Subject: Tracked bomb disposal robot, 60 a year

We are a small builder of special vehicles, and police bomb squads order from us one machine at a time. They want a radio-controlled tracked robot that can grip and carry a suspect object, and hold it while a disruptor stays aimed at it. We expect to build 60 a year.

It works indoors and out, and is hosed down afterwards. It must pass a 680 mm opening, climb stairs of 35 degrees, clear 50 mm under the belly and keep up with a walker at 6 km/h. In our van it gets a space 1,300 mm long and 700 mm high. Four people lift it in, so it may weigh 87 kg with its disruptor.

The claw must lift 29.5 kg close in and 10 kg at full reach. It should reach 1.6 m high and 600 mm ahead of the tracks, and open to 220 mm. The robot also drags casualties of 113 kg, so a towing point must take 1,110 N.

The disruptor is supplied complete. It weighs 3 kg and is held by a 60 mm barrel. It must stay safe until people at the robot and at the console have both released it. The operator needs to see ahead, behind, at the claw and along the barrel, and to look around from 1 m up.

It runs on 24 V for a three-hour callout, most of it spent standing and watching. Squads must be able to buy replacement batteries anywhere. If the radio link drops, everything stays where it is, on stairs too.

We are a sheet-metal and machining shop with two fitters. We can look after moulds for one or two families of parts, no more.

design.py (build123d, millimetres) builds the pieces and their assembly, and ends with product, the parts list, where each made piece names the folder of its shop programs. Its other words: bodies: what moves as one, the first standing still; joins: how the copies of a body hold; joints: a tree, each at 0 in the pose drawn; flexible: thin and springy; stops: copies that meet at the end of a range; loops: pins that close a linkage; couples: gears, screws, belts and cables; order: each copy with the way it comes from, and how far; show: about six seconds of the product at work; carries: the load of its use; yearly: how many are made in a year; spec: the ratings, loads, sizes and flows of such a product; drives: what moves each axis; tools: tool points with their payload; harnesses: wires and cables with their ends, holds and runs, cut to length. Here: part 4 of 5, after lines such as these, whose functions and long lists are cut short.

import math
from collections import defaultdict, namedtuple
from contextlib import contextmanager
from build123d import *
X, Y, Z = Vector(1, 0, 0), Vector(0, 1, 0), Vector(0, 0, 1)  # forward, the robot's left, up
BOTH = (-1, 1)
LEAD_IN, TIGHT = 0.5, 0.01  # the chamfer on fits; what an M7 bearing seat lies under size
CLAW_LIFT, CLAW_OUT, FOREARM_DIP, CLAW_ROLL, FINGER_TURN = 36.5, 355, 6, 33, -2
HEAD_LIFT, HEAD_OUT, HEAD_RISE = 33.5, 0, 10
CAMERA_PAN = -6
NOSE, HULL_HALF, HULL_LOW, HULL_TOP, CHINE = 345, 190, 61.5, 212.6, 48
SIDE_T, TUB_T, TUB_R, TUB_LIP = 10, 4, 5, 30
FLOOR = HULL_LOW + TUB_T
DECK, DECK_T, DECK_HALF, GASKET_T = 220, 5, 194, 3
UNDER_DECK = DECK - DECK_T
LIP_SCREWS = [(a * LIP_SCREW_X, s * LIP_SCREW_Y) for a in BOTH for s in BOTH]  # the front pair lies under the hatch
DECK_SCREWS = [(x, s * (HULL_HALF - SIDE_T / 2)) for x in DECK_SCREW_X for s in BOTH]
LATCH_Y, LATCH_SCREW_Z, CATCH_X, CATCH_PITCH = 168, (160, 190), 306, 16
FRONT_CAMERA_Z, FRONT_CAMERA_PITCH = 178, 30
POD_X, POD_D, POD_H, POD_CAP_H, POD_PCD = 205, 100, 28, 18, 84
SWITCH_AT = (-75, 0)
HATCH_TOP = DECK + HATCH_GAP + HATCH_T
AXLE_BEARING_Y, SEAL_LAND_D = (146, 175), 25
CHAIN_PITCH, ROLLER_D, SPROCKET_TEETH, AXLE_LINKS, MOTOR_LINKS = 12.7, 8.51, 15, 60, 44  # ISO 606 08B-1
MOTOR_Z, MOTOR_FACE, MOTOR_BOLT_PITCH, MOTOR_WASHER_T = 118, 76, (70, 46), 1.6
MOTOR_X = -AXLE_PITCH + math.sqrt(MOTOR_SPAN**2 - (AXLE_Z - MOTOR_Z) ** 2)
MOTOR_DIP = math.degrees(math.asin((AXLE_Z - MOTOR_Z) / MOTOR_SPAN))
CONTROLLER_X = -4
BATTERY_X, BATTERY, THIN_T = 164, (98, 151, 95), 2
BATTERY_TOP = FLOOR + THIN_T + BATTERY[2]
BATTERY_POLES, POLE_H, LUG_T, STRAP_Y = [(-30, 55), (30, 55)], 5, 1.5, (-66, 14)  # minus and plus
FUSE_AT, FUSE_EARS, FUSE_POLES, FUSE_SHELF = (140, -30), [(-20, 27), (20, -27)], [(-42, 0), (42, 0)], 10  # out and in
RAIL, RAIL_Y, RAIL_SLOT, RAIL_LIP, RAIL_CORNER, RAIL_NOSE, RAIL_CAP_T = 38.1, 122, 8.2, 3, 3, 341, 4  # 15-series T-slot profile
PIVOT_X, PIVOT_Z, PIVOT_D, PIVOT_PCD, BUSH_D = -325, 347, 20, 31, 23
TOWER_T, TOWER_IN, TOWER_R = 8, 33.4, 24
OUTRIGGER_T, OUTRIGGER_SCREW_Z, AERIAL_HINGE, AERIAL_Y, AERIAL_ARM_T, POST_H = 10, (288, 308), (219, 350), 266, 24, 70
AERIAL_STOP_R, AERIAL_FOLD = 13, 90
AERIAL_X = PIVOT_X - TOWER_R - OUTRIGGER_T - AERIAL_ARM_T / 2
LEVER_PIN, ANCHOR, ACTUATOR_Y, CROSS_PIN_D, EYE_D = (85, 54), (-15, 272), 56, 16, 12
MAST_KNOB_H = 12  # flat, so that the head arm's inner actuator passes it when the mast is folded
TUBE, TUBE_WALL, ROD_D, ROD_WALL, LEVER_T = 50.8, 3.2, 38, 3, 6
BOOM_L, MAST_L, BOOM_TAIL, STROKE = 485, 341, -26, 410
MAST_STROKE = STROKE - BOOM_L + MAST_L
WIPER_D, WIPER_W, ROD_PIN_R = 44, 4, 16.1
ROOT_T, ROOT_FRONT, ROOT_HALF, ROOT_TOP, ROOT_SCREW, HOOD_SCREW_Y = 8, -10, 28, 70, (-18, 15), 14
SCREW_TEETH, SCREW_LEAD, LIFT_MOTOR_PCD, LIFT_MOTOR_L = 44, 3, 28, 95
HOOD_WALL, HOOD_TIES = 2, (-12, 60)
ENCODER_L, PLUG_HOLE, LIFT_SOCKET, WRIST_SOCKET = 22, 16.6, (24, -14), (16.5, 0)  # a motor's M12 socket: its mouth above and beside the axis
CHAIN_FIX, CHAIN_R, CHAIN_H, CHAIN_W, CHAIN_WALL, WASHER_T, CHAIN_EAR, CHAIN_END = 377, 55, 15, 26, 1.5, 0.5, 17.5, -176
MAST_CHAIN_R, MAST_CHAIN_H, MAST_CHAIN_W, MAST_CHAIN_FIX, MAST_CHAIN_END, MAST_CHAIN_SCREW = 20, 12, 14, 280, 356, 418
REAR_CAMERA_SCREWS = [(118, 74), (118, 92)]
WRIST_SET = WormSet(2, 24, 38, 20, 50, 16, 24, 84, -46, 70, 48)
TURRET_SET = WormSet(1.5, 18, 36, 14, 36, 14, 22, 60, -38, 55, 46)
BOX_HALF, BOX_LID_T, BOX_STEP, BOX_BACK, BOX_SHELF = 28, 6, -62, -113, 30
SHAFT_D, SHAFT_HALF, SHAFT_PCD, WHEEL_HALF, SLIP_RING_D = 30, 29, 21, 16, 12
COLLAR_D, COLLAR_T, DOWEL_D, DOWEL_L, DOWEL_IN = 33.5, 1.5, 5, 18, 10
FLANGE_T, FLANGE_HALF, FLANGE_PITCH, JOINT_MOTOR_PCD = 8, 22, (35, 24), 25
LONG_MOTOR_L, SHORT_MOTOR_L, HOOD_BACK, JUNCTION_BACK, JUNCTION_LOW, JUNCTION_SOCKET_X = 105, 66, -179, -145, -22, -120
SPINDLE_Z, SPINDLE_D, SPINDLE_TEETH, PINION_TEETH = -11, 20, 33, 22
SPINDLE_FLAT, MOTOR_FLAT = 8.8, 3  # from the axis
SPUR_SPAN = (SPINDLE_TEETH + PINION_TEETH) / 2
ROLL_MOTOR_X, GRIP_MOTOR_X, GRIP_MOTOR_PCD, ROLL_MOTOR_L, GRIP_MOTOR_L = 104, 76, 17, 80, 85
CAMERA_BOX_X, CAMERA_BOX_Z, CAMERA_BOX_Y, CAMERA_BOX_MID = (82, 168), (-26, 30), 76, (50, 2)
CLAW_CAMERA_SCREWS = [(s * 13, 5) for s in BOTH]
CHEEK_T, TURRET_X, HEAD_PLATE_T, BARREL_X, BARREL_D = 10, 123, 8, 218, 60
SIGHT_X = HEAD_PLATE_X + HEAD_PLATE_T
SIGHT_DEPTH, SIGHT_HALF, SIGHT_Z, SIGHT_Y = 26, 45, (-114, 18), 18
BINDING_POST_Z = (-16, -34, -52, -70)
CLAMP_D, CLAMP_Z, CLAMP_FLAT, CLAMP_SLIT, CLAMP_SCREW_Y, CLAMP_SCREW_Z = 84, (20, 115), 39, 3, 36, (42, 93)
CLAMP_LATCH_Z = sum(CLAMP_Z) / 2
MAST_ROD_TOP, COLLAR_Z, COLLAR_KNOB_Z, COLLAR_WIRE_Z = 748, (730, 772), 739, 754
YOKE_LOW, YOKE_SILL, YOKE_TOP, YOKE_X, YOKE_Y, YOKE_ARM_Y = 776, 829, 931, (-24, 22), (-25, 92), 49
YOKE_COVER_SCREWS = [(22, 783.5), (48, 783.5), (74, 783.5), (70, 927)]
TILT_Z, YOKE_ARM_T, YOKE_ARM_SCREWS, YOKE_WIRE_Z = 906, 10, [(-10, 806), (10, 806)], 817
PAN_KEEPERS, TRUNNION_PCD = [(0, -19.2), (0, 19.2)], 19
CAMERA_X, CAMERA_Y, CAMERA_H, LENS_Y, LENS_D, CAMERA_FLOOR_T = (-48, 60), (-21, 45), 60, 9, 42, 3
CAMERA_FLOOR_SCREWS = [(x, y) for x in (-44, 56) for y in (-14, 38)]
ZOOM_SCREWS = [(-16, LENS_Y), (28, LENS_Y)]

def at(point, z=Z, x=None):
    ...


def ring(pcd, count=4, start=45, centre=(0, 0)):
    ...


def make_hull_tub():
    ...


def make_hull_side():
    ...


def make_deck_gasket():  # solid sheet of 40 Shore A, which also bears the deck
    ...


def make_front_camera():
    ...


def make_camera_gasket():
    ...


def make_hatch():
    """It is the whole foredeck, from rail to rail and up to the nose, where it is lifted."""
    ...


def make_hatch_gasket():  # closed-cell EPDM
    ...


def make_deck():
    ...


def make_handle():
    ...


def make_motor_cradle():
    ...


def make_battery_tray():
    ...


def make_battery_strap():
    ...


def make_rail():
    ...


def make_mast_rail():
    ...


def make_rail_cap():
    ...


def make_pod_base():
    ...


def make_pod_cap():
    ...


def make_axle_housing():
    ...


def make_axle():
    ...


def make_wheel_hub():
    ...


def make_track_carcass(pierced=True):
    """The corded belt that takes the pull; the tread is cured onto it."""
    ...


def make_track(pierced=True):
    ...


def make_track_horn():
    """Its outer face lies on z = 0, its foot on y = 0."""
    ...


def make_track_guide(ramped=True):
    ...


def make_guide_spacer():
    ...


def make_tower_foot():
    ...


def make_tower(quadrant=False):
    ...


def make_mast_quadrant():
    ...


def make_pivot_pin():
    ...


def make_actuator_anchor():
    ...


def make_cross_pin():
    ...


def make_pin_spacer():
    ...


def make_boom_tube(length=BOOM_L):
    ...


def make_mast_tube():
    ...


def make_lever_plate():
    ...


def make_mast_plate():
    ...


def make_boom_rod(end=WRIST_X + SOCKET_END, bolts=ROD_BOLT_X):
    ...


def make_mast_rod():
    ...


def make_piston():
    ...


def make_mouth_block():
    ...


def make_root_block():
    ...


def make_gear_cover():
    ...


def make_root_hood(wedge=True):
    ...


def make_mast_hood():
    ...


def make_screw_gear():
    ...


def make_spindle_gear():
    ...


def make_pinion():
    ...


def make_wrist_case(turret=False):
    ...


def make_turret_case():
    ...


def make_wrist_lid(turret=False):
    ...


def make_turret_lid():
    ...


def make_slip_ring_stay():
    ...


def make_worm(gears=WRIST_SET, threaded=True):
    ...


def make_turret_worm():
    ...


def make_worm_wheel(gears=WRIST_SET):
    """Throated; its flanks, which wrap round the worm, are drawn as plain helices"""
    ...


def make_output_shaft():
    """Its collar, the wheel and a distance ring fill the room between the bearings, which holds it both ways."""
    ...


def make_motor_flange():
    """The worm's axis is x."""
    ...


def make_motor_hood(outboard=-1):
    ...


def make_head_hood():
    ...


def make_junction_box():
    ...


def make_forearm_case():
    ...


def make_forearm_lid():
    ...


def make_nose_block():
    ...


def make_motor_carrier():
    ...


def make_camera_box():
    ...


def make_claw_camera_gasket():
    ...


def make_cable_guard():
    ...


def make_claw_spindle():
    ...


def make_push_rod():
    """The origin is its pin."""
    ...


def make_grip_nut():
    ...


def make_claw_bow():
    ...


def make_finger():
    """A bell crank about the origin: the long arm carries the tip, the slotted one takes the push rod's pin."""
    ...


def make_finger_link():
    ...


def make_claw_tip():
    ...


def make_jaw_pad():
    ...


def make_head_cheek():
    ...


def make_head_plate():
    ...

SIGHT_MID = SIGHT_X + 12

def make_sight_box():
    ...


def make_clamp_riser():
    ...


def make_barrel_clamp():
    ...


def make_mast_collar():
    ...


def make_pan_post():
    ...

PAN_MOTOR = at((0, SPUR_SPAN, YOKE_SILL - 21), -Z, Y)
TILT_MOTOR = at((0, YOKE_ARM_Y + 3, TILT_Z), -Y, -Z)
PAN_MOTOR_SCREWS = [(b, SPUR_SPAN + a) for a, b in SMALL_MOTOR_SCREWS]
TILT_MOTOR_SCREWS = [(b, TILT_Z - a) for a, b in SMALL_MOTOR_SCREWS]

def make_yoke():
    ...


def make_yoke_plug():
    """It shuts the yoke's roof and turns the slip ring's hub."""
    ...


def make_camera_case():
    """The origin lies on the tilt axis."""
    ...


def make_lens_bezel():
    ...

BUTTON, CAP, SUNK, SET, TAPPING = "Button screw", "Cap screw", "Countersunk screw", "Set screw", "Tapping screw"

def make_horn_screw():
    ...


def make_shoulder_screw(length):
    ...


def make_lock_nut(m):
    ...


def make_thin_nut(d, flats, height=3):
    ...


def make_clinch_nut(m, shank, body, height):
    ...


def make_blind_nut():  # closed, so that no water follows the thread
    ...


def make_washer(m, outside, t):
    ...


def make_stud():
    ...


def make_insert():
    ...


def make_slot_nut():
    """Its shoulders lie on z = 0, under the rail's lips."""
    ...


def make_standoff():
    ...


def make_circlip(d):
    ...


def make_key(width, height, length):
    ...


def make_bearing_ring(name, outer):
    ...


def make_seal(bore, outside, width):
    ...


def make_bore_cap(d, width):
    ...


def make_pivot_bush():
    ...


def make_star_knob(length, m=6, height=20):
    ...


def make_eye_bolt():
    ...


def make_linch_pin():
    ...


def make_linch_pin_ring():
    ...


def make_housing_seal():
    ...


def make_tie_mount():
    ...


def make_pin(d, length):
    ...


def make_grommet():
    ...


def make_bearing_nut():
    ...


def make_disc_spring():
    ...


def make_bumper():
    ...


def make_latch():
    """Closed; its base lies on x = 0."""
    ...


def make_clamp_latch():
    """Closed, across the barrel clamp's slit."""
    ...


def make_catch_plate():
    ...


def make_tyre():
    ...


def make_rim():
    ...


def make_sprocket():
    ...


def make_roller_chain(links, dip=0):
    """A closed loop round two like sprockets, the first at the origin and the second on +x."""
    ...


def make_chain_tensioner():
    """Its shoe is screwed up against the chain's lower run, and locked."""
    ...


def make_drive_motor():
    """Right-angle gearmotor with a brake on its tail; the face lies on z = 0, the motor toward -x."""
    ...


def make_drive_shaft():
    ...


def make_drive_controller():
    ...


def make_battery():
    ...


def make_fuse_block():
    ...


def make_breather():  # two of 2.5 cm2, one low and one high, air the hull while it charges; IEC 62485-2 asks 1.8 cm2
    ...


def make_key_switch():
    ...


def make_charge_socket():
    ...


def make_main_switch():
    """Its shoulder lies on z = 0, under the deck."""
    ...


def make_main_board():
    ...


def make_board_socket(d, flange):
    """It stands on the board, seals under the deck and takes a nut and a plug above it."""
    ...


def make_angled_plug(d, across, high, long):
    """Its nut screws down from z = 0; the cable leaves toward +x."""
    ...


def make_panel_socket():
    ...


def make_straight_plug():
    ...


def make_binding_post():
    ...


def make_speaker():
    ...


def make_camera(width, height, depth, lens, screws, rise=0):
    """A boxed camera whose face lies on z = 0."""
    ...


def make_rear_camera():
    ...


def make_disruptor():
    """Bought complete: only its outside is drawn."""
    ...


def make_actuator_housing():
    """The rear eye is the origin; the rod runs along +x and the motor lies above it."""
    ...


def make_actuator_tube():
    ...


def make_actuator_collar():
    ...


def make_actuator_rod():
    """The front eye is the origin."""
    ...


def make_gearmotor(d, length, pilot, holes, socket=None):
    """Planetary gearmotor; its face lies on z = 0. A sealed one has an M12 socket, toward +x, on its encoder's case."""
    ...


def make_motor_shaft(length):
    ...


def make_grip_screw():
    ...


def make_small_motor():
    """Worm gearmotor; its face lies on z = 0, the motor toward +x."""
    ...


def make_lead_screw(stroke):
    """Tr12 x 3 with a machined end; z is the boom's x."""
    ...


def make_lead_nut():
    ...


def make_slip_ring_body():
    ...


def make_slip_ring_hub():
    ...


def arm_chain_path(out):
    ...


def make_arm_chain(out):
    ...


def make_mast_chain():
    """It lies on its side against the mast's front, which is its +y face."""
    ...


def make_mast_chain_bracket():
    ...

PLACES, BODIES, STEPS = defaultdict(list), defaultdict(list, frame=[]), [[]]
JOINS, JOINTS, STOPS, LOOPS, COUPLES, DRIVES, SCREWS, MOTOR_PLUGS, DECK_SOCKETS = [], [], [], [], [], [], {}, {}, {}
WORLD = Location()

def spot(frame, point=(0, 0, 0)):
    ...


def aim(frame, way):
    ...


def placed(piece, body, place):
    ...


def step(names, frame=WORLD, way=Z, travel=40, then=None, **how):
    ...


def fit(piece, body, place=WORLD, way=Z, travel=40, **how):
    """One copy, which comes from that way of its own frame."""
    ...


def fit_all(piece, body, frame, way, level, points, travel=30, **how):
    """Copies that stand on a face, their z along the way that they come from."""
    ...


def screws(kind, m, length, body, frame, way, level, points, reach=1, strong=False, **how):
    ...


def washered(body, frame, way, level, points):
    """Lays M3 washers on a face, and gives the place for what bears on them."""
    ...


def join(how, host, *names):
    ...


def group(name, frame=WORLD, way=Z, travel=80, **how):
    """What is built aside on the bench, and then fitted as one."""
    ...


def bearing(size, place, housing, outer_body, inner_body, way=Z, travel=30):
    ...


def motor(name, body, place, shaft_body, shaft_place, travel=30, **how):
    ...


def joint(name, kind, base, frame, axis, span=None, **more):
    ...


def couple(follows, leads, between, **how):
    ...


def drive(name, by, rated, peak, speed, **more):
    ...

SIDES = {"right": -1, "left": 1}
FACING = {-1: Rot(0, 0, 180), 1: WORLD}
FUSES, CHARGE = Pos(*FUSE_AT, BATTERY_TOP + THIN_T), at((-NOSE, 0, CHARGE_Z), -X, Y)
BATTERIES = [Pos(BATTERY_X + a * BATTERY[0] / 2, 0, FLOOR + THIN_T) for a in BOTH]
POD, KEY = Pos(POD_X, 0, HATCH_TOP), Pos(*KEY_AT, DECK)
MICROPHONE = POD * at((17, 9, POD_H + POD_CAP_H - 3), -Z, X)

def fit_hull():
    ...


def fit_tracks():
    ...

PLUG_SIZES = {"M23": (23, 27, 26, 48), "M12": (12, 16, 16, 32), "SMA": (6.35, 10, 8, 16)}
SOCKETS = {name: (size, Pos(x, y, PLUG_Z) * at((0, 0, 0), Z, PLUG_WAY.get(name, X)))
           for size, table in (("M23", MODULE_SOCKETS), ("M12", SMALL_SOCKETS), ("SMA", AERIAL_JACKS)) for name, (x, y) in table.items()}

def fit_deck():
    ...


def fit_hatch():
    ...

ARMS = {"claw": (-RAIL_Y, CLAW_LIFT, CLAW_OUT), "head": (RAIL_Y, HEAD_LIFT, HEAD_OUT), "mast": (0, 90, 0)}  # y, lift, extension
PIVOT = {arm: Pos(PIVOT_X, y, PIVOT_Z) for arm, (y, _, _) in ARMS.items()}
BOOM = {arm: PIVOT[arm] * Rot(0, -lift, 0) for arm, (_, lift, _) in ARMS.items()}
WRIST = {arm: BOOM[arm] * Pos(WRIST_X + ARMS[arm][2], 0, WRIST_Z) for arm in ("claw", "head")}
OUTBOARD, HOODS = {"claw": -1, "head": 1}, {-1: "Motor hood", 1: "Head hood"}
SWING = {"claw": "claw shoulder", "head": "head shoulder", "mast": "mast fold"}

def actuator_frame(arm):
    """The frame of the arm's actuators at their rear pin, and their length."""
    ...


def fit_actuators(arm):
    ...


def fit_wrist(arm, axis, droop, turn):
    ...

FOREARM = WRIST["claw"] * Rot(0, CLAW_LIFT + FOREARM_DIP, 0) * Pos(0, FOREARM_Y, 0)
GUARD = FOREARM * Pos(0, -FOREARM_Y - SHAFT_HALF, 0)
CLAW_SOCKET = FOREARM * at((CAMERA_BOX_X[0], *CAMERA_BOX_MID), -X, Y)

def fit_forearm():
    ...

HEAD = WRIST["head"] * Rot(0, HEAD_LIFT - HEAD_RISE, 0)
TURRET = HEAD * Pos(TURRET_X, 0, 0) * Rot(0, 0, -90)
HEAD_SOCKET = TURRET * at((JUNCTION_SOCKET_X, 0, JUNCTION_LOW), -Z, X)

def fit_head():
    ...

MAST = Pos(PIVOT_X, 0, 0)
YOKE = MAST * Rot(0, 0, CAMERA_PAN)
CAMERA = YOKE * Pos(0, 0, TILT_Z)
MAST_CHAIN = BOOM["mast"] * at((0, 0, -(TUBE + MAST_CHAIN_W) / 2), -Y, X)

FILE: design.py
def fit_camera_head():
    lift, pan, tilt = "mast telescope", "camera pan", "camera tilt"
    collar = fit("Mast collar", lift, MAST)
    fit_all("Collar knob", lift, MAST, Y, ROD_D / 2 + 12, [(0, COLLAR_KNOB_Z)])
    post = fit("Pan post", lift, MAST)
    join("press", collar, post, *fit_all("Grommet", lift, MAST, X, TUBE / 2, [(0, COLLAR_WIRE_Z)]))
    step([placed("Mast energy chain", SWING["mast"], MAST_CHAIN), placed("Mast chain bracket", lift, MAST_CHAIN)], MAST_CHAIN, -Y, 20)
    ear = MAST_CHAIN_W / 2 - CHAIN_WALL
    screws(BUTTON, 3, 5, *washered(SWING["mast"], MAST_CHAIN, -Y, ear, [(MAST_CHAIN_FIX + x, -5) for x in (5, 14)]))
    screws(BUTTON, 3, 6, lift, MAST_CHAIN, -Y, ear, [(MAST_CHAIN_SCREW, z) for z in (9, 18)])
    gear_place = MAST * Pos(0, 0, YOKE_LOW + 14)
    with group("yoke", travel=40):
        yoke = fit("Yoke", pan, YOKE)
        join("press", post, *[bearing("6804", MAST * Pos(0, 0, YOKE_LOW + z), yoke, pan, lift, -Z) for z in (7, 0)])
        screws(BUTTON, 4, 8, pan, YOKE, -Z, YOKE_LOW, PAN_KEEPERS)  # their heads keep the outer rings in
        gear = fit("Spindle gear", lift, gear_place, path=[[0, 0, 3], aim(YOKE, X * 50)])
    screws(SET, 4, 5, lift, gear_place, X, SPINDLE_FLAT + 5, [(0, 5.5)])
    top = MAST * Pos(0, 0, YOKE_LOW + 31)
    capsule, hub = step([placed("Slip ring", lift, top), placed("Slip ring hub", pan, top)], travel=45)
    join("glue", post, capsule)
    join("glue", fit("Yoke plug", pan, YOKE), yoke, hub)
    mesh = 270 + ((90 + CAMERA_PAN) * SPINDLE_TEETH + 180) / PINION_TEETH
    pinion_place = YOKE * Pos(0, SPUR_SPAN, YOKE_LOW + 14) * Rot(0, 0, mesh)
    with group("pan motor", path=[aim(YOKE, Y * 4), aim(YOKE, X * 50)]):
        pan_unit = motor("Camera motor", pan, YOKE * PAN_MOTOR, "pan pinion", pinion_place * at((0, 0, 18), -Z, X))
        pinion = fit("Pinion", "pan pinion", pinion_place, -Z)
        screws(SET, 4, 6, "pan pinion", pinion_place, X, 9, [(0, 5.5)])
    screws(BUTTON, 3, 10, pan, YOKE, Z, YOKE_SILL, PAN_MOTOR_SCREWS)
    tilt_unit = motor("Camera motor", pan, YOKE * TILT_MOTOR, tilt, YOKE * TILT_MOTOR * Rot(0, 0, 90), path=[aim(YOKE, Y * 17), aim(YOKE, X * 50)])
    screws(BUTTON, 3, 10, pan, YOKE, -Y, YOKE_ARM_Y, TILT_MOTOR_SCREWS)
    with group("mast camera", YOKE, -Y, 20):
        case, bezel_place = fit("Camera case", tilt, CAMERA), CAMERA * at((CAMERA_X[1], LENS_Y, 0), X)
        bezel = fit("Lens bezel", tilt, bezel_place)
        join("press", case, bezel)
        join("glue", bezel, fit("Lens window", tilt, bezel_place * Pos(0, 0, 3)))
        with group("zoom camera", way=-Z, travel=60):
            fit("Camera floor", tilt, CAMERA)
            fit("Zoom camera", tilt, CAMERA)
            screws(BUTTON, 3, 8, tilt, CAMERA, -Z, -CAMERA_H / 2, ZOOM_SCREWS)
        screws(BUTTON, 3, 8, tilt, CAMERA, -Z, -CAMERA_H / 2, CAMERA_FLOOR_SCREWS)
    screws(SET, 4, 10, tilt, CAMERA, X, 13, [(CAMERA_Y[1] - 4.5, 0)], 60)
    outside = YOKE_Y[0] - YOKE_ARM_T
    trunnion = CAMERA * at((0, outside, 0), -Y, X)
    fit("Yoke arm", pan, YOKE, -Y)
    fit("Tilt trunnion", pan, trunnion)
    screws(BUTTON, 3, 8, pan, trunnion, Z, 2, ring(TRUNNION_PCD, 2, 0))
    screws(BUTTON, 4, 16, pan, YOKE, -Y, outside, YOKE_ARM_SCREWS)
    join("press", "Yoke arm-1", *fit_all("Cable bush", pan, YOKE, -Y, outside, [(0, YOKE_WIRE_Z)]))
    fit("Yoke cover", pan, YOKE, X, 20)
    screws(BUTTON, 3, 8, pan, YOKE, X, YOKE_X[1] + THIN_T, YOKE_COVER_SCREWS)
    joint(pan, "hinge", lift, gear_place, Z)
    joint("pan pinion", "hinge", pan, pinion_place, Z)
    joint(tilt, "hinge", pan, CAMERA, -Y, (-90, 30))
    couple("pan pinion", pan, [pinion, gear], ratio=SPINDLE_TEETH / PINION_TEETH)
    drive(pan, pan_unit, 0.7, 1.4, 28)
    drive(tilt, tilt_unit, 0.5, 1, 12)


AERIAL = {side: Pos(AERIAL_X, s * AERIAL_Y, AERIAL_HINGE[1] + 8) for side, s in SIDES.items()}


def fit_antennas():
    back = PIVOT_X - TOWER_R
    for (side, s), piece in zip(SIDES.items(), ("Data antenna", "Video antenna")):
        body, hinge = f"{side} antenna fold", [(s * AERIAL_HINGE[0], AERIAL_HINGE[1])]
        outrigger = fit("Outrigger", "frame", Pos(back - OUTRIGGER_T / 2, 0, 0) * FACING[s], X * -s)
        screws(CAP, 4, 20, "frame", WORLD, -X, back - OUTRIGGER_T, [(s * (RAIL_Y + TOWER_IN + TOWER_T / 2), z) for z in OUTRIGGER_SCREW_Z])
        arm = fit("Antenna arm", body, Pos(AERIAL_X, 0, 0) * FACING[s], X * -s)
        pin, = fit_all("Stop pin", body, WORLD, X, back + THIN_T - 30, [(s * (AERIAL_HINGE[0] + AERIAL_STOP_R), AERIAL_HINGE[1])])
        join("press", arm, pin)
        washer = fit("Tab washer", body, at((back, *hinge[0]), X, Y * s), Z, 10)
        fit_all("Antenna knob", body, WORLD, X, back + THIN_T, hinge, 32)
        fit("Antenna post", body, AERIAL[side])
        fit(piece, body, AERIAL[side] * Pos(0, 0, POST_H))
        joint(body, "hinge", "frame", Pos(back, *hinge[0]), X * -s, (0, AERIAL_FOLD), holds_by=[washer, outrigger])
        STOPS.extend({"joint": body, "at": end, "between": [pin, outrigger]} for end in (0, AERIAL_FOLD))


# Wiring
HARNESSES = []
COLOURS = ("brown", "white", "blue", "black", "grey", "pink", "violet", "orange", "red", "green", "yellow", "white-blue")


def poles(name):
    return [f"{name}_A", f"{name}_B"]


def video(name):
    return ["+12V_FUSED", "GND", f"{name}_VIDEO"]


def sensed(name):
    """An actuator with its potentiometer."""
    return poles(name) + ["+3V3", f"{name}_SENSE", "GND"]


def encoded(name):
    """A motor with a multi-turn absolute encoder, which keeps its place without power and reports it on one open-drain serial line."""
    return poles(name) + ["+12V_FUSED", f"{name}_SENSE", "GND"]


def shared(units):
    return list(dict.fromkeys(sum(units.values(), [])))


CLAW_UNITS = {"roll": encoded("ROLL"), "grip": encoded("GRIP"), "camera": video("CLAW")}
SIGHT_UNITS = {"right camera": video("AIM1"), "left camera": video("AIM2"), **{f"post {k + 1}": [net] for k, net in enumerate(poles("AUX1") + poles("AUX2"))}}
HEAD_UNITS = {"motor": encoded("TURRET"), "slip ring": shared(SIGHT_UNITS)}
YOKE_UNITS = {"pan": encoded("PAN"), "tilt": encoded("TILT"), "camera": video("MAST") + ["ZOOM"]}
SOCKET_UNITS = {
    "claw": {"telescope": encoded("CLAW_OUT"), "wrist": encoded("CLAW_WRIST"), "tool": shared(CLAW_UNITS)},
    "head": {"telescope": encoded("HEAD_OUT"), "wrist": encoded("HEAD_WRIST"), "tool": shared(HEAD_UNITS)},
    "mast": {"telescope": encoded("MAST_OUT"), "rear camera": video("REAR"), "slip ring": shared(YOKE_UNITS)},
    **{f"{arm} {k}": {"actuator": sensed(f"{arm.upper()}_LIFT{k}")} for arm in ("claw", "head") for k in (1, 2)},
    "pod": {"speaker": ["SPEAKER", "GND"], "microphone": ["MICROPHONE", "GND"]},
}
DRIVE_UNITS = {"drive": ["DRIVE_TX", "DRIVE_ENABLE", "GND"], "contactor": ["+24V_COILS", "CONTACTOR"]}
KEY_UNITS = {"key": ["+24V_COILS", "+24V_KEYED"]}


def end(copy, frame, point, out, by="lead", **more):
    return {"on": copy, "by": by, "at": spot(frame, point), "out": aim(frame, out), **more}


def deck_plug(name):
    """It goes on its cable after this is threaded."""
    size, place = SOCKETS[name]
    _, _, high, long = PLUG_SIZES[size]
    return end(DECK_SOCKETS[name], place, (long, 0, high), X, {"M23": "M23 19", "M12": "M12 5"}.get(size, size),
               drawn=PLUGS[name], keyed="colour ring", fitted_in_place=True)


def motor_plug(axis):
    host, plug, place = MOTOR_PLUGS[axis]
    _, _, high, long = PLUG_SIZES["M12"]
    return end(host, place, (long, 0, high), X, "M12 5", drawn=plug, keyed="colour ring", fitted_in_place=True)


def tie(copy, frame, point, along=X):
    return {"tie": copy, "at": spot(frame, point), "along": aim(frame, along)}


def stuck(by, copy, frame, point, along=X):
    return {"by": by, "on": copy, "at": spot(frame, point), "along": aim(frame, along)}


def breakout(frame, point, along):
    return {"at": spot(frame, point), "along": aim(frame, along)}


def tie_mount(body, host, frame, point, up, along, d, **how):
    place = frame * at(point, up, along)
    mount = fit("Tie mount", body, place, Z, 12, **how)
    join("glue", host, mount)
    return tie(mount, place, (0, 0, 4.7 + d / 2))


def led(frame, *points):
    return [spot(frame, p) for p in points]


def along_chain(frame, path, count):
    return led(frame, *[path @ (k / count) for k in range(1, count)])


def pins(units):
    """Net, pin at the source, unit and its pin, for units that take the source's pins in turn; a wrist's encoder is fed from the telescope's pins."""
    rows, taken = [], []
    for unit, nets in units.items():
        for k, net in enumerate(nets):
            looped = unit == "wrist" and net in taken
            taken += [] if looped else [net]
            rows.append((net, taken.index(net) + 1 if looped else len(taken), unit, k + 1))
    return rows


def pinout(units):
    return list({n: net for net, n, _, _ in pins(units)}.values())


def amps(net, motor_amps):
    return motor_amps if net[-2:] in ("_A", "_B") else 0.35 if net in ("+12V_FUSED", "GND", "CONTACTOR", *KEY_UNITS["key"]) else 0.02


def wires(source, units, size, motor_amps, share=False):
    """share: units that need the same net take it from one pin."""
    rows = [(net, shared(units).index(net) + 1 if share else n, unit, k) for net, n, unit, k in pins(units)]
    return [[net, f"{source}.{n}", f"{unit}.{k}", f"{size} {COLOURS[n - 1]}", amps(net, motor_amps)] for net, n, unit, k in rows]


def cable(kind, d, units, to, motor_amps=0):
    cores = [[net, str(n), str(k), COLOURS[k - 1], amps(net, motor_amps)] for net, n, unit, k in pins(units) if unit == to]
    return {"kind": kind, "d": d, "from": "plug", "to": to, "cores": cores}


def harness(name, ends, holds, runs, **more):
    HARNESSES.append({"name": name, "ends": ends, "holds": holds, "runs": runs, **more})


def wire_hull():
    block, lid = Pos(CONTROLLER_X, 0, FLOOR + 24), "Deck gasket-1"
    switch = Pos(SWITCH_AT[0] + 18, 0, UNDER_DECK - 22)
    heavy, light = "16 mm2 silicone", "AWG12 silicone"
    pole = lambda n, k, out: end(f"Battery-{n + 1}", BATTERIES[n], (*BATTERY_POLES[k], BATTERY[2] + POLE_H), out, "ring M6", row=[0, 0, 1], amps=100, mm2=16)
    stud = lambda k, out: end("Fuse block-1", FUSES, (*FUSE_POLES[k], FUSE_SHELF), out, "ring M6", row=[0, 0, 1], amps=100, mm2=16)
    clamp = lambda s: end("Drive controller-1", block, (23, s * 38, 0), Z, "ferrule", amps=90, mm2=16)
    for name, net, colour, load, a, b, run in (
            ("Battery link", "MID", "blue", 83, pole(0, 1, -Y), pole(1, 0, -Y), [75, *led(WORLD, (BATTERY_X, 12, 174))]),
            ("Battery lead", "BATTERY", "red", 83, pole(1, 1, -Y), stud(1, X), [110]),
            ("Drive supply", "DRIVES", "red", 71, stud(0, -X), clamp(-1), [125]),
            ("Battery return", "GND", "black", 83, pole(0, 0, -X), clamp(1), [115])):
        harness(name, {"a": a, "b": b}, {}, [["a", *run, "b"]], wires=[[net, "a.1", "b.1", f"{heavy} {colour}", load]], after=lid)
    # All that runs to the deck ends in a plug, and is long enough to be pulled with the deck blocked up 150 mm
    harness("Power",
            {"fuses": end("Fuse block-1", FUSES, (-30, 9, 27), -X, "spade 6.3", row=[0, 1, 0], pitch=10), "charge": end("Charge socket-1", CHARGE, (0, 0, -10), -Z, "solder", pitch=4),
             "board": {"board": "Main board-1", "ref": "J11"}, "switch": end("Main switch-1", switch, (0, 0, 0), X, "spade 6.3", row=[0, 1, 0], pitch=12),
             "drive": end("Drive controller-1", block, (8, 38, 0), Z, "ferrule", row=[1, 0, 0], pitch=7)},
            {"motor": tie_mount("frame", "Drive motor-2", WORLD, (MOTOR_X - 22, 15, MOTOR_Z + 42), Z, X, 4), "fork": breakout(WORLD, (0, 20, 150), Z)},
            [["fuses", 135, "fork", 60, "drive"], ["fork", 150, "motor", 220, "charge"], ["fork", 215, *led(WORLD, (30, 10, 185), (62, 12, 202), (20, 0, 206)), "switch"],
             ["fork", 245, *led(WORLD, (18, 32, 195), (36, 60, 200), (-20, 72, 200)), "board"]],
            wires=[["CHARGE", "fuses.2", "charge.1", "0.75 mm2 orange", 3], ["GND", "drive.2", "charge.2", "0.75 mm2 black", 3], ["MAIN", "fuses.1", "switch.1", f"{light} red", 12],
                   ["+24V", "switch.2", "board.2", f"{light} red", 12], ["GND", "drive.1", "board.1", f"{light} black", 12]], after=lid)
    for n, (side, s) in enumerate(SIDES.items()):
        top, name = Pos(MOTOR_X, s * (MOTOR_FACE - 36), MOTOR_Z), side.upper()
        harness(f"Drive {side}", {"motor": end(f"Drive motor-{n + 1}", top, (-140, 0, 35), Z),
                                  "drive": end("Drive controller-1", block, (-16, s * 38, 0), Z, "ferrule", row=[1, 0, 0], pitch=6)},
                {"top": tie_mount("frame", f"Drive motor-{n + 1}", top, (-15, 0, 42), Z, X, 7)}, [["motor", 148, *led(top, (-110, 0, 62)), "top", 145, "drive"]],
                wires=[[net, f"drive.{k + 1}", f"motor.{k + 1}", size, load] for k, (net, size, load) in enumerate(zip(
                    poles(name) + poles(f"{name}_BRAKE"), ("4 mm2 silicone red", "4 mm2 silicone black", "AWG22 white", "AWG22 grey"), (35, 35, 0.5, 0.5)))], after=lid)
    harness("Drive signals", {"board": {"board": "Main board-1", "ref": "J12", "keyed": "label"},
                              "drive": end("Drive controller-1", block, (7, -38, 0), Z, "ferrule", row=[1, 0, 0], pitch=4),
                              "contactor": end("Fuse block-1", FUSES, (-30, -13, 27), -X, "JST XH 2", row=[0, 1, 0])},
            {"motor": tie_mount("frame", "Drive motor-1", WORLD, (MOTOR_X + 26, -62, MOTOR_Z + 42), Z, X, 3)},
            [{"via": ["board", 215, *led(WORLD, (-60, -34, 196), (-70, -24, 174), (-120, -40, 170)), "motor", 125, "drive"], "cover": "twisted"}, ["motor", 195, "contactor"]],
            wires=wires("board", DRIVE_UNITS, "AWG24", 0), after=lid)
    harness("Front camera", {"plug": {"board": "Main board-1", "ref": "J13", "keyed": "label"}, "camera": end("Front camera-1", WORLD, (NOSE - TUB_T - 29, 0, FRONT_CAMERA_Z), -X)},
            {f"strap {n}": tie_mount("frame", "Battery strap-1", WORLD, (BATTERY_X + x, STRAP_Y[0] + 10, BATTERY_TOP + THIN_T), Z, X, 4) for n, x in ((1, -84), (2, 55))}
            | {"motor": tie_mount("frame", "Drive motor-1", WORLD, (MOTOR_X + 26, -16, MOTOR_Z + 42), Z, X, 4)},
            [["plug", 215, *led(WORLD, (-82, -62, 200), (-80, -36, 190), (-130, -50, 182), (-128, -18, 170)), "motor", 168, "strap 1", 150,
              *led(FUSES, (10, -42, 7)), "strap 2", 128, "camera"]],
            cables=[cable("3x0.14 screened cable", 3.6, {"camera": video("FRONT")}, "camera")], after=lid)


def wire_deck():
    for n, (arm, k) in enumerate((arm, k) for arm in ("claw", "head") for k in (1, 2)):
        name, case = f"{arm} {k}", actuator_frame(arm)[0] * Pos(0, (3 - 2 * k) * ACTUATOR_Y, 0)
        harness(f"Actuator {name}", {"plug": deck_plug(name), "actuator": end(f"Actuator housing-{n + 4 - 2 * k}", case, (75, 0, -24), -Z)}, {},
                [["plug", 125, "actuator"]], cables=[cable("5x0.5 cable", 5.6, SOCKET_UNITS[name], "actuator", 3)])
    harness("Tool key", {"board": {"board": "Main board-1", "ref": "J14", "keyed": "label"}, "key": end("Key switch-1", KEY, (0, 8.5, -24), Y, "solder", pitch=4)}, {},
            [["board", 70, *led(KEY, (16, 34, -26)), "key"]], wires=wires("board", KEY_UNITS, "AWG24", 0), after="Main board-1")
    pod = POD * Pos(0, 0, POD_H)
    harness("Audio pod", {"plug": deck_plug("pod"), "speaker": end("Speaker-1", pod, (12, 0, -4.5), (Z - X).normalized()), "microphone": end("Microphone-1", MICROPHONE, (-4.85, 0, 3), -X)},
            {"switch": tie_mount("frame", "Deck-1", WORLD, (-20, -22, DECK), Z, X, 6), "hatch": tie_mount("frame", "Hatch-1", WORLD, (90, -22, HATCH_TOP), Z, X, 6),
             "cap": breakout(pod, (-19, 0, 9), X)},
            [["plug", 106, "switch", 120, "hatch", 115, *led(pod, (-55, 0, 9), (-30, 0, 9)), "cap", 39, "speaker"], ["cap", 35, "microphone"]],
            cables=[cable("2x0.25 cable", 3.8, SOCKET_UNITS["pod"], "speaker"), cable("2x0.08 screened cable", 2.2, SOCKET_UNITS["pod"], "microphone")])
    for n, ((side, s), piece) in enumerate(zip(SIDES.items(), ("Data antenna", "Video antenna"))):
        bar = (PIVOT_X - TOWER_R - OUTRIGGER_T / 2, s * 198, OUTRIGGER_SCREW_Z[0] + 0.4)
        harness(piece, {"plug": deck_plug(side), "antenna": end(f"{piece}-1", AERIAL[side], (0, 0, POST_H - 10), -Z)}, {"bar": tie(f"Outrigger-{n + 1}", WORLD, bar, Y * s)},
                [["plug", 95, *led(WORLD, (-348, s * 178, 258)), "bar", 200, *led(AERIAL[side], (0, -s * 12, -62), (0, 0, -20)), "antenna"]],
                cables=[{"kind": "coax RG178", "d": 1.8, "from": "plug", "to": "antenna"}])


def root_holds(hood, frame, d):
    return {name: tie(hood, frame, (x, 0, ROOT_TOP + HOOD_WALL + 3.4 + d / 2)) for name, x in zip(("tail", "hood"), HOOD_TIES)}


def wire_arm(arm, n):
    boom, wrist, units, d = BOOM[arm], WRIST[arm], SOCKET_UNITS[arm], 11.5
    pivot, tube, top = PIVOT[arm], f"Boom tube-{n}", WRIST_SET.top + 3.4
    socket, side = CLAW_SOCKET if arm == "claw" else HEAD_SOCKET, OUTBOARD[arm]
    holds = {**root_holds(f"Root hood-{n}", boom, d),
             **{name: tie_mount(SWING[arm], tube, boom, (x, -8, -TUBE / 2), -Z, X, 9.5) for name, x in (("belly", 215), ("throat", 327))},
             "chain": tie_mount(SWING[arm], tube, boom, (CHAIN_FIX + 22, 0, TUBE / 2), Z, X, 9.5),
             "chain end": tie(f"{HOODS[side]}-1", wrist, (CHAIN_END + 22, 0, top + 4.8))}
    if arm == "claw":
        holds |= {name: tie("Cable guard-1", GUARD, (x, -8.2, 20.5 - 0.34 * x), Vector(1, 0, -0.34).normalized()) for name, x in (("joint", 45), ("guard", 110))}
        onward = [255, *led(wrist, (-85, -18, 82), (-35, -52, 42)), "joint", 70, "guard", 385,
                  *led(FOREARM, (170, -70, -42), (160, -20, -52), (70, 20, -54), (5, 44, -40), (2, 50, -10)), "tool"]
    else:
        holds["joint"] = tie_mount("head tilt", "Head cheek-2", HEAD, (45, SHAFT_HALF + CHEEK_T, 0), Y, X, 6)
        onward = [280, *led(wrist, (-92, 26, 78), (-35, 56, 36)), "joint", 215, *led(HEAD, (80, 62, -35), (95, 78, -95), (115, 108, -108)), "tool"]
    harness(f"{arm.capitalize()} arm",
            {"plug": deck_plug(arm), "telescope": motor_plug(f"{arm} telescope"), "wrist": motor_plug("wrist pitch" if arm == "claw" else "head tilt"),
             "tool": end(f"Panel socket-{n}", socket, (0, 0, 46), Z, "M12 12", drawn=f"Straight plug-{n}")}, holds,
            [{"via": ["plug", 280, *led(pivot, (-100, -side * 50, -70), (-120, -side * 15, 5)), "tail"], "cover": "spiral"},
             ["tail", 42, "telescope"],
             ["tail", 73, "hood", 228, *led(boom, (112, -14, 68), (142, -30.5, 20), (166, -30, -24)), "belly", 113, "throat", 216,
              *led(boom, (394, -28, -33), (432, -40, -4), (430, -20, 30)), "chain"],
             ["chain", 718, *along_chain(boom, arm_chain_path(ARMS[arm][2]), 20), "chain end"],
             ["chain end", 105, *led(wrist, (-122, side * 8, 80), (-108, side * 28, 70)), "wrist"], ["chain end", *onward]],
            cables=[cable("5x0.34 robot cable", 5, units, "telescope", 3), cable("5x0.34 robot cable", 5, units, "wrist", 3),
                    cable("9x0.14 screened robot cable", 5.6, units, "tool", 1.5) if arm == "claw" else
                    cable("11x0.14 screened robot cable", 6.4, units, "tool", 1.2)])  # each tool circuit is a twisted pair in a screen of its own, earthed at the plugs' shells


def wire_forearm():
    harness("Forearm", {"socket": end("Panel socket-1", CLAW_SOCKET, (0, 0, -7), -Z, "solder", pitch=1.3),
                        "camera": end("Claw camera-1", FOREARM, (CAMERA_BOX_X[1] - 32, *CAMERA_BOX_MID), -X),
                        "roll": end("Roll motor-1", FOREARM, (ROLL_MOTOR_X - ROLL_MOTOR_L, 0, SPINDLE_Z + SPUR_SPAN), -X, "solder", pitch=2),
                        "grip": end("Grip motor-1", FOREARM, (GRIP_MOTOR_X - GRIP_MOTOR_L, 0, SPINDLE_Z), -X, "solder", pitch=2)},
            {"motor": stuck("tape", "Grip motor-1", FOREARM, (40, 13, SPINDLE_Z))},
            [["socket", 90, *led(FOREARM, (108, 66, 20)), "camera"],
             ["socket", 130, *led(FOREARM, (114, 40, -8), (97, 21, -2), (88, 14.5, 2), (76, 14.5, 3)), "motor", 78, *led(FOREARM, (-10, 14, -11), (-17, 7, -11)), "grip"],
             ["motor", 75, *led(FOREARM, (12, 13, 0), (8, 5, 14)), "roll"]], wires=wires("socket", CLAW_UNITS, "AWG26 PTFE", 1.5, share=True), after="@claw spindle")


def wire_head():
    harness("Turret", {"socket": end("Panel socket-2", HEAD_SOCKET, (0, 0, -7), -Z, "solder", pitch=1.1),
                       "motor": end("Turret motor-1", TURRET, (-130, 0, TURRET_SET.centres - 15.7), -Z, "solder", pitch=2),
                       "slip ring": end("Slip ring hub-1", TURRET, (-4, -SHAFT_HALF - 6.5, 0), -X, pitch=0.3, after="Slip ring stay-1")},
            {"lid": stuck("glue", "Turret lid-1", TURRET, (-46, -BOX_HALF - 2, 0))},
            [["socket", 85, *led(TURRET, (-102, 14, 2)), "motor"], ["socket", 130, *led(TURRET, (-108, 0, 10), (-92, 4, 0), (-80, -23, 0), (-66, -31, 0)), "lid", 45, "slip ring"]],
            wires=wires("socket", HEAD_UNITS, "AWG28 PTFE", 1.2, share=True), after="@head rotation lid")
    posts = {f"post {k + 1}": end(f"{('Black', 'Red')[k % 2]} binding post-{k // 2 + 1}", HEAD, (SIGHT_MID, 11 - SIGHT_HALF, z), Y, "solder") for k, z in enumerate(BINDING_POST_Z)}
    cameras = {f"{side} camera": end(f"Aiming camera-{n + 1}", HEAD, (SIGHT_MID, s * (SIGHT_Y - 8), SIGHT_Z[0] + 39), Z, "solder", pitch=1.3) for n, (side, s) in enumerate(SIDES.items())}
    harness("Sight", {"slip ring": end("Slip ring-1", TURRET, (0, 18 - SHAFT_HALF, 0), Y, pitch=0.8), **cameras, **posts},
            {"plate": stuck("glue", "Head plate-1", HEAD, (SIGHT_X + 2, 0, -26), -Z)},
            [["slip ring", 85, *led(HEAD, (SIGHT_X, 0, 0), (SIGHT_X + 7, 0, -9)), "plate"], *[["plate", cut, unit] for unit, cut in zip(SIGHT_UNITS, (70, 70, 55, 55, 60, 70))]],
            wires=wires("slip ring", SIGHT_UNITS, "AWG28 PTFE", 1, share=True), after="@barrel mount")
    clamped = {colour: end(f"{colour.capitalize()} binding post-1", HEAD, (SIGHT_MID + 4.5, -SIGHT_HALF - 6.5, z), X, "screw") for colour, z in zip(("black", "red"), BINDING_POST_Z)}
    harness("Tool lead", {**clamped, "tool": end("Disruptor-1", HEAD, (BARREL_X, -19, 146), -Y, pitch=1.6)},
            {"clamp": stuck("tape", "Barrel clamp-1", HEAD, (BARREL_X, -CLAMP_D / 2 - 1.5, CLAMP_LATCH_Z), Z)},
            [["black", 110, "clamp", 105, "tool"], ["red", 128, "clamp"]],
            wires=[[net, f"{colour}.1", f"tool.{k + 1}", f"AWG24 {colour}", 1] for k, (net, colour) in enumerate(zip(poles("AUX1"), clamped))])


def wire_mast():
    mast, fold, units = BOOM["mast"], SWING["mast"], SOCKET_UNITS["mast"]
    thin, strands = cable("", 2.4, units, "slip ring", 0.3), defaultdict(list)  # three thin cables, which the chain bends on 7.8 diameters
    for core in thin["cores"]:
        strands[next((axis for axis in ("PAN", "TILT") if axis in core[0]), "camera")].append(core)
    harness("Mast", {"plug": deck_plug("mast"), "telescope": motor_plug("mast telescope"), "rear camera": end("Rear camera-1", mast, (REAR_CAMERA_SCREWS[0][0] - 16, 0, 84), -X, "solder", pitch=1.5),
                     "slip ring": end("Slip ring-2", MAST, (0, 0, YOKE_LOW + 13), -Z)},
            {"deck": tie_mount("frame", "Deck-1", WORLD, (-250, 29, DECK), Z, X, 9, path=[[0, 0, 6], [25, 0, 0], [0, 0, 80]]), **root_holds("Mast hood-1", mast, 9),
             **{name: tie_mount(fold, "Mast tube-1", mast, (x, TUBE / 2, 8), Y, X, 4) for name, x in (("low", 170), ("high", 290))},
             "chain": tie_mount(fold, "Mast tube-1", mast, (MAST_CHAIN_FIX + 29, 16, -TUBE / 2), -Z, -X, 4),
             "chain end": tie("Mast chain bracket-1", MAST_CHAIN, (MAST_CHAIN_END + 9, 3.4, MAST_CHAIN_R), -X)},
            [{"via": ["plug", 64, "deck", 415, *led(MAST, (-20, 26, 230), (-95, 18, 232), (-110, 5, 285)), "tail"], "cover": "spiral"},
             ["tail", 42, "telescope"], ["tail", 73, "hood", 43, "rear camera"],
             ["hood", 149, *led(mast, (86, 18, 72), (106, 34, 46)), "low", 120.5, "high", 115, *led(mast, (332, 32, -2), (338, 26, -26)), "chain"],
             {"via": ["chain", 455, "chain end"], "chain": True}, ["chain end", 110, *led(MAST, (38, -8, 740), (25, 0, COLLAR_WIRE_Z), (2, 0, 762)), "slip ring"]],
            cables=[cable("5x0.34 robot cable", 5, units, "telescope", 1), cable("3x0.14 screened cable", 3.6, units, "rear camera"),
                    *[{**thin, "kind": f"{len(cores)}x0.08 screened robot cable", "cores": cores} for cores in strands.values()]])
    outside = YOKE_Y[0] - YOKE_ARM_T
    harness("Yoke", {"slip ring": end("Slip ring hub-2", YOKE, (0, 0, YOKE_LOW + 39), Z, pitch=0.8), "pan": end("Camera motor-1", YOKE * PAN_MOTOR, (48, 0, -9), X, "solder", pitch=1.5),
                     "tilt": end("Camera motor-2", YOKE * TILT_MOTOR, (48, 0, -9), X, "solder", pitch=1.5),
                     "camera": end("Zoom camera-1", CAMERA, (0, LENS_Y - 22, 0), -Y, "solder", pitch=0.8)},
            {"motor": stuck("tape", "Camera motor-1", YOKE, (14.2, 40, YOKE_WIRE_Z), Y), "arm": tie_mount("camera pan", "Yoke arm-1", YOKE, (0, outside, 856), -Y, Z, 2.5)},
            [["slip ring", 55, *led(YOKE, (3, 9, 821), (15, 14, 819)), "motor", 55, *led(YOKE, (12, 80, YOKE_WIRE_Z)), "pan"], ["motor", 55, *led(YOKE, (12, 60, 830)), "tilt"],
             {"via": ["slip ring", 85, *led(YOKE, (0, -9, 821), (0, -20, YOKE_WIRE_Z), (0, outside - 1, YOKE_WIRE_Z), (0, outside - 7, 828)), "arm", 82,
                      *led(CAMERA, (0, outside - 12, -12), (0, outside - 2, 0)), "camera"], "cover": "sleeve"}],
            wires=wires("slip ring", YOKE_UNITS, "AWG28 PTFE", 0.3, share=True), after="Cable bush-1")


fit_hull()
wire_hull()
fit_tracks()
fit("Deck gasket", "frame", Pos(0, 0, HULL_TOP))
with group("deck", travel=60):
    fit_deck()
screws(BUTTON, 5, 16, "frame", WORLD, Z, DECK, DECK_SCREWS)
screws(SUNK, 5, 16, "frame", WORLD, Z, DECK, LIP_SCREWS)
fit_hatch()
for side in BOTH:
    fit("Latch", "frame", Pos(NOSE, side * LATCH_Y, 0), X)
    screws(BUTTON, 4, 10, "frame", WORLD, X, NOSE + 2, [(side * LATCH_Y, z) for z in LATCH_SCREW_Z])
PLUGS = dict(zip(SOCKETS, step([placed(f"{size} plug", "frame", place) for size, place in SOCKETS.values()], travel=12)))
fit_actuators("claw")
fit_actuators("head")
fit_wrist("claw", "wrist pitch", CLAW_LIFT + FOREARM_DIP, CLAW_LIFT + FOREARM_DIP - 45)
fit_forearm()
wire_forearm()
fit_wrist("head", "head tilt", HEAD_LIFT - HEAD_RISE, HEAD_LIFT - HEAD_RISE)
fit_head()
wire_head()
fit_camera_head()
fit_antennas()
wire_deck()
wire_arm("claw", 1)
wire_arm("head", 2)
wire_mast()


def copies(piece, shape):
    return [place * shape for place in PLACES[piece]]


if __name__ == "__main__":
    assembly = Compound(children=[
        *copies("Hull tub", make_hull_tub()),  # Hull tub
        *copies("Hull side", make_hull_side()),  # Hull side
        *copies("Stud", make_stud()),  # Stud
        *copies("Camera gasket", make_camera_gasket()),  # Camera gasket
        *copies("Front camera", make_front_camera()),  # Front camera
        *copies("Handle", make_handle()),  # Handle
        *copies("Tow eye", make_eye_bolt()),  # Tow eye
        *copies("Sealing washer M8", make_washer(8, 14, 1)),  # Sealing washer M8
        *copies("Lock nut M8", make_lock_nut(8)),  # Lock nut M8
        *copies("Sealing washer M6", make_washer(6, 11, 1)),  # Sealing washer M6
        *copies("Lock nut M6", make_lock_nut(6)),  # Lock nut M6
        *copies("Clinch nut M4", make_clinch_nut(4, 5.4, 7.9, 2)),  # Clinch nut M4
        *copies("Blind nut", make_blind_nut()),  # Blind nut
        *copies("Axle housing", make_axle_housing()),  # Axle housing
        *copies("Housing seal", make_housing_seal()),  # Housing seal
        *copies("Bearing 6204 outer ring", make_bearing_ring("6204", outer=True)),  # Bearing 6204 outer ring
        *copies("Bearing 6204 inner ring", make_bearing_ring("6204", outer=False)),  # Bearing 6204 inner ring
        *copies("Axle seal", make_seal(SEAL_LAND_D, 47, 7)),  # Axle seal
        *copies("Axle", make_axle()),  # Axle
        *copies("Circlip 20", make_circlip(20)),  # Circlip 20
        *copies("Key 6x50", make_key(6, 6, 50)),  # Key 6x50
        *copies("Sprocket", make_sprocket()),  # Sprocket
        *copies("Motor cradle", make_motor_cradle()),  # Motor cradle
        *copies("Clinch nut", make_clinch_nut(6, 8.7, 11, 4)),  # Clinch nut
        *copies("Drive motor", make_drive_motor()),  # Drive motor
        *copies("Drive motor shaft", make_drive_shaft()),  # Drive motor shaft
        *copies("Large washer M6", make_washer(6, 18, MOTOR_WASHER_T)),  # Large washer M6
        *copies("Key 6x25", make_key(6, 6, 25)),  # Key 6x25
        *copies("Motor chain", make_roller_chain(MOTOR_LINKS, MOTOR_DIP)),  # Motor chain
        *copies("Axle chain", make_roller_chain(AXLE_LINKS)),  # Axle chain

        *copies("Drive controller", make_drive_controller()),  # Drive controller
        *copies("Sealing washer M4", make_washer(4, 8, 1)),  # Sealing washer M4
        *copies("Battery tray", make_battery_tray()),  # Battery tray
        *copies("Battery", make_battery()),  # Battery
        *copies("Battery strap", make_battery_strap()),  # Battery strap
        *copies("Fuse block", make_fuse_block()),  # Fuse block
        *copies("Charge socket", make_charge_socket()),  # Charge socket
        *copies("Socket nut", make_thin_nut(16, 19)),  # Socket nut
        *copies("Breather", make_breather()),  # Breather
        *copies("Breather nut", make_thin_nut(25, 30)),  # Breather nut
        *copies("Chain tensioner", make_chain_tensioner()),  # Chain tensioner
        *copies("Tie mount", make_tie_mount()),  # Tie mount
        *copies("Guide spacer", make_guide_spacer()),  # Guide spacer
        *copies("Track guide", make_track_guide()),  # Track guide
        *copies("Wheel hub", make_wheel_hub()),  # Wheel hub
        *copies("Rim", make_rim()),  # Rim
        *copies("Tyre", make_tyre()),  # Tyre
        *copies("Linch pin", make_linch_pin()),  # Linch pin
        *copies("Linch pin ring", make_linch_pin_ring()),  # Linch pin ring
        *copies("Track carcass", make_track_carcass()),  # Track carcass
        *copies("Track", make_track()),  # Track
        *copies("Track horn", make_track_horn()),  # Track horn
        *copies("Horn screw", make_horn_screw()),  # Horn screw
        *copies("Deck gasket", make_deck_gasket()),  # Deck gasket
        *copies("Deck", make_deck()),  # Deck
        *copies("Catch plate", make_catch_plate()),  # Catch plate
        *copies("Hatch gasket", make_hatch_gasket()),  # Hatch gasket
        *copies("Hatch", make_hatch()),  # Hatch
        *copies("Microphone", make_pin(9.7, 5)),  # Microphone
        *copies("Pod base", make_pod_base()),  # Pod base
        *copies("Insert", make_insert()),  # Insert
        *copies("Speaker", make_speaker()),  # Speaker
        *copies("Pod cap", make_pod_cap()),  # Pod cap
        *copies("Sealing washer M5", make_washer(5, 10, 1)),  # Sealing washer M5
        *copies("Main switch", make_main_switch()),  # Main switch
        *copies("Switch nut", make_thin_nut(22, 27)),  # Switch nut
        *copies("Key switch", make_key_switch()),  # Key switch
        *copies("Key switch nut", make_thin_nut(19, 22)),  # Key switch nut
        *copies("Rail", make_rail()),  # Rail
        *copies("Slot nut", make_slot_nut()),  # Slot nut
        *copies("Tower foot", make_tower_foot()),  # Tower foot
        *copies("Actuator anchor", make_actuator_anchor()),  # Actuator anchor
        *copies("Bumper", make_bumper()),  # Bumper
        *copies("Rail cap", make_rail_cap()),  # Rail cap
        *copies("Boom tube", make_boom_tube()),  # Boom tube
        *copies("Lever plate", make_lever_plate()),  # Lever plate
        *copies("Pivot bush", make_pivot_bush()),  # Pivot bush
        *copies("Boom rod", make_boom_rod()),  # Boom rod
        *copies("Boom lead nut", make_lead_nut()),  # Boom lead nut
        *copies("Piston", make_piston()),  # Piston
        *copies("Mouth block", make_mouth_block()),  # Mouth block
        *copies("Rod pin", make_pin(6, 12)),  # Rod pin
        *copies("Rod wiper", make_seal(ROD_D, WIPER_D, WIPER_W)),  # Rod wiper
        *copies("Root block", make_root_block()),  # Root block
        *copies("Bearing 708 outer ring", make_bearing_ring("708", outer=True)),  # Bearing 708 outer ring
        *copies("Bearing 708 inner ring", make_bearing_ring("708", outer=False)),  # Bearing 708 inner ring
        *copies("Boom lead screw", make_lead_screw(STROKE)),  # Boom lead screw
        *copies("Screw gear", make_screw_gear()),  # Screw gear
        *copies("Thin nut M8", make_thin_nut(8, 13, 4)),  # Thin nut M8
        *copies("Telescope motor", make_gearmotor(36, LIFT_MOTOR_L, 22, ring(LIFT_MOTOR_PCD), LIFT_SOCKET)),  # Telescope motor
        *copies("Telescope motor shaft", make_motor_shaft(20)),  # Telescope motor shaft
        *copies("Gear cover", make_gear_cover()),  # Gear cover
        *copies("Root hood", make_root_hood()),  # Root hood
        *copies("Tower", make_tower()),  # Tower
        *copies("Pivot pin", make_pivot_pin()),  # Pivot pin
        *copies("Mast rail", make_mast_rail()),  # Mast rail
        *copies("Mast tube", make_mast_tube()),  # Mast tube
        *copies("Mast plate", make_mast_plate()),  # Mast plate
        *copies("Clinch nut M8", make_clinch_nut(8, 10.5, 12.7, 5.5)),  # Clinch nut M8
        *copies("Mast rod", make_mast_rod()),  # Mast rod
        *copies("Mast lead nut", make_lead_nut()),  # Mast lead nut
        *copies("Mast lead screw", make_lead_screw(MAST_STROKE)),  # Mast lead screw
        *copies("Mast hood", make_mast_hood()),  # Mast hood
        *copies("Rear camera", make_rear_camera()),  # Rear camera
        *copies("Friction washer", make_washer(8, 16, 2)),  # Friction washer
        *copies("Brake lining", make_washer(6, 14, 2)),  # Brake lining
        *copies("Brake washer", make_washer(6, 14, 1)),  # Brake washer
        *copies("Disc spring", make_disc_spring()),  # Disc spring
        *copies("Mast quadrant", make_mast_quadrant()),  # Mast quadrant
        *copies("Mast knob", make_star_knob(20, 8, MAST_KNOB_H)),  # Mast knob
        *copies("Standoff", make_standoff()),  # Standoff
        *copies("Main board", make_main_board()),  # Main board
        *copies("M23 socket", make_board_socket(23, 28)),  # M23 socket
        *copies("M12 socket", make_board_socket(12, 17)),  # M12 socket
        *copies("SMA socket", make_board_socket(6.35, 9)),  # SMA socket
        *copies("M23 nut", make_thin_nut(23, 27)),  # M23 nut
        *copies("M12 nut", make_thin_nut(12, 16)),  # M12 nut
        *copies("SMA nut", make_thin_nut(6.35, 8)),  # SMA nut
        *copies("Latch", make_latch()),  # Latch
        *copies("M23 plug", make_angled_plug(*PLUG_SIZES["M23"])),  # M23 plug
        *copies("M12 plug", make_angled_plug(*PLUG_SIZES["M12"])),  # M12 plug
        *copies("SMA plug", make_angled_plug(*PLUG_SIZES["SMA"])),  # SMA plug
        *copies("Cross pin", make_cross_pin()),  # Cross pin
        *copies("Pin spacer", make_pin_spacer()),  # Pin spacer
        *copies("Actuator housing", make_actuator_housing()),  # Actuator housing
        *copies("Actuator tube", make_actuator_tube()),  # Actuator tube
        *copies("Actuator collar", make_actuator_collar()),  # Actuator collar
        *copies("Actuator rod", make_actuator_rod()),  # Actuator rod
        *copies("Circlip 12", make_circlip(12)),  # Circlip 12
        *copies("Wrist case", make_wrist_case()),  # Wrist case
        *copies("Bearing 6806 outer ring", make_bearing_ring("6806", outer=True)),  # Bearing 6806 outer ring
        *copies("Bearing 6806 inner ring", make_bearing_ring("6806", outer=False)),  # Bearing 6806 inner ring
        *copies("Output shaft", make_output_shaft()),  # Output shaft
        *copies("Key 8x28", make_key(8, 7, 28)),  # Key 8x28
        *copies("Worm wheel", make_worm_wheel()),  # Worm wheel
        *copies("Worm", make_worm()),  # Worm
        *copies("Turret wheel", make_worm_wheel(TURRET_SET)),  # Turret wheel
        *copies("Turret worm", make_turret_worm()),  # Turret worm
        *copies("Distance ring", make_washer(SHAFT_D, COLLAR_D, COLLAR_T)),  # Distance ring
        *copies("Bearing nut", make_bearing_nut()),  # Bearing nut
        *copies("Dowel", make_pin(DOWEL_D + TIGHT, DOWEL_L)),  # Dowel
        *copies("Bearing 7002 outer ring", make_bearing_ring("7002", outer=True)),  # Bearing 7002 outer ring
        *copies("Bearing 7002 inner ring", make_bearing_ring("7002", outer=False)),  # Bearing 7002 inner ring
        *copies("Support washer", make_washer(15, 21, 1.5)),  # Support washer
        *copies("Circlip 15", make_circlip(15)),  # Circlip 15
        *copies("Bore cap", make_bore_cap(32, 7)),  # Bore cap
        *copies("Motor flange", make_motor_flange()),  # Motor flange
        *copies("Wrist motor", make_gearmotor(36, LONG_MOTOR_L, 16, ring(JOINT_MOTOR_PCD), WRIST_SOCKET)),  # Wrist motor
        *copies("Wrist motor shaft", make_motor_shaft(26)),  # Wrist motor shaft
        *copies("Wrist lid", make_wrist_lid()),  # Wrist lid
        *copies("Shaft seal", make_seal(SHAFT_D, 37, 4)),  # Shaft seal
        *copies("Motor hood", make_motor_hood()),  # Motor hood
        *copies("Head hood", make_head_hood()),  # Head hood
        *copies("Washer M3", make_washer(3, 7, WASHER_T)),  # Washer M3
        *copies("Claw energy chain", make_arm_chain(CLAW_OUT)),  # Claw energy chain
        *copies("Forearm case", make_forearm_case()),  # Forearm case
        *copies("Cable guard", make_cable_guard()),  # Cable guard
        *copies("Motor carrier", make_motor_carrier()),  # Motor carrier
        *copies("Grip motor", make_gearmotor(22, GRIP_MOTOR_L, 11, ring(GRIP_MOTOR_PCD, 2, 0))),  # Grip motor
        *copies("Grip motor shaft", make_grip_screw()),  # Grip motor shaft
        *copies("Roll motor", make_gearmotor(32, ROLL_MOTOR_L, 16, ring(JOINT_MOTOR_PCD))),  # Roll motor
        *copies("Roll motor shaft", make_motor_shaft(26)),  # Roll motor shaft
        *copies("Pinion", make_pinion()),  # Pinion
        *copies("Nose block", make_nose_block()),  # Nose block
        *copies("Bearing 6804 outer ring", make_bearing_ring("6804", outer=True)),  # Bearing 6804 outer ring
        *copies("Bearing 6804 inner ring", make_bearing_ring("6804", outer=False)),  # Bearing 6804 inner ring
        *copies("Claw spindle", make_claw_spindle()),  # Claw spindle
        *copies("Spindle gear", make_spindle_gear()),  # Spindle gear
        *copies("Forearm lid", make_forearm_lid()),  # Forearm lid
        *copies("Camera box", make_camera_box()),  # Camera box
        *copies("Claw camera gasket", make_claw_camera_gasket()),  # Claw camera gasket
        *copies("Claw camera", make_camera(34, 34, 24, 17, CLAW_CAMERA_SCREWS, 5)),  # Claw camera
        *copies("Panel socket", make_panel_socket()),  # Panel socket
        *copies("Straight plug", make_straight_plug()),  # Straight plug
        *copies("Push rod", make_push_rod()),  # Push rod
        *copies("Grip nut", make_grip_nut()),  # Grip nut
        *copies("Claw tip", make_claw_tip()),  # Claw tip
        *copies("Jaw pad", make_jaw_pad()),  # Jaw pad
        *copies("Finger", make_finger()),  # Finger
        *copies("Finger link", make_finger_link()),  # Finger link
        *copies("Claw pin", make_shoulder_screw(20)),  # Claw pin
        *copies("Claw bow", make_claw_bow()),  # Claw bow
        *copies("Crank pin", make_shoulder_screw(16)),  # Crank pin
        *copies("Lock nut M4", make_lock_nut(4)),  # Lock nut M4
        *copies("Head energy chain", make_arm_chain(HEAD_OUT)),  # Head energy chain
        *copies("Head cheek", make_head_cheek()),  # Head cheek
        *copies("Turret case", make_turret_case()),  # Turret case
        *copies("Turret motor", make_gearmotor(32, SHORT_MOTOR_L, 16, ring(JOINT_MOTOR_PCD))),  # Turret motor
        *copies("Turret motor shaft", make_motor_shaft(26)),  # Turret motor shaft
        *copies("Turret lid", make_turret_lid()),  # Turret lid
        *copies("Junction box", make_junction_box()),  # Junction box
        *copies("Grommet", make_grommet()),  # Grommet
        *copies("Slip ring", make_slip_ring_body()),  # Slip ring
        *copies("Slip ring hub", make_slip_ring_hub()),  # Slip ring hub
        *copies("Slip ring stay", make_slip_ring_stay()),  # Slip ring stay
        *copies("Head plate", make_head_plate()),  # Head plate
        *copies("Clamp riser", make_clamp_riser()),  # Clamp riser
        *copies("Barrel clamp", make_barrel_clamp()),  # Barrel clamp
        *copies("Sight box", make_sight_box()),  # Sight box
        *copies("Aiming camera", make_camera(30, 19, 36, 16, [(s * 12, 0) for s in BOTH])),  # Aiming camera
        *copies("Black binding post", make_binding_post()),  # Black binding post
        *copies("Red binding post", make_binding_post()),  # Red binding post
        *copies("Disruptor", make_disruptor()),  # Disruptor
        *copies("Clamp latch", make_clamp_latch()),  # Clamp latch
        *copies("Mast collar", make_mast_collar()),  # Mast collar
        *copies("Collar knob", make_star_knob(12)),  # Collar knob
        *copies("Pan post", make_pan_post()),  # Pan post
        *copies("Mast energy chain", make_mast_chain()),  # Mast energy chain
        *copies("Mast chain bracket", make_mast_chain_bracket()),  # Mast chain bracket
        *copies("Yoke", make_yoke()),  # Yoke
        *copies("Yoke plug", make_yoke_plug()),  # Yoke plug
        *copies("Camera motor", make_small_motor()),  # Camera motor
        *copies("Camera motor shaft", make_motor_shaft(16)),  # Camera motor shaft
        *copies("Camera case", make_camera_case()),  # Camera case
        *copies("Lens bezel", make_lens_bezel()),  # Lens bezel
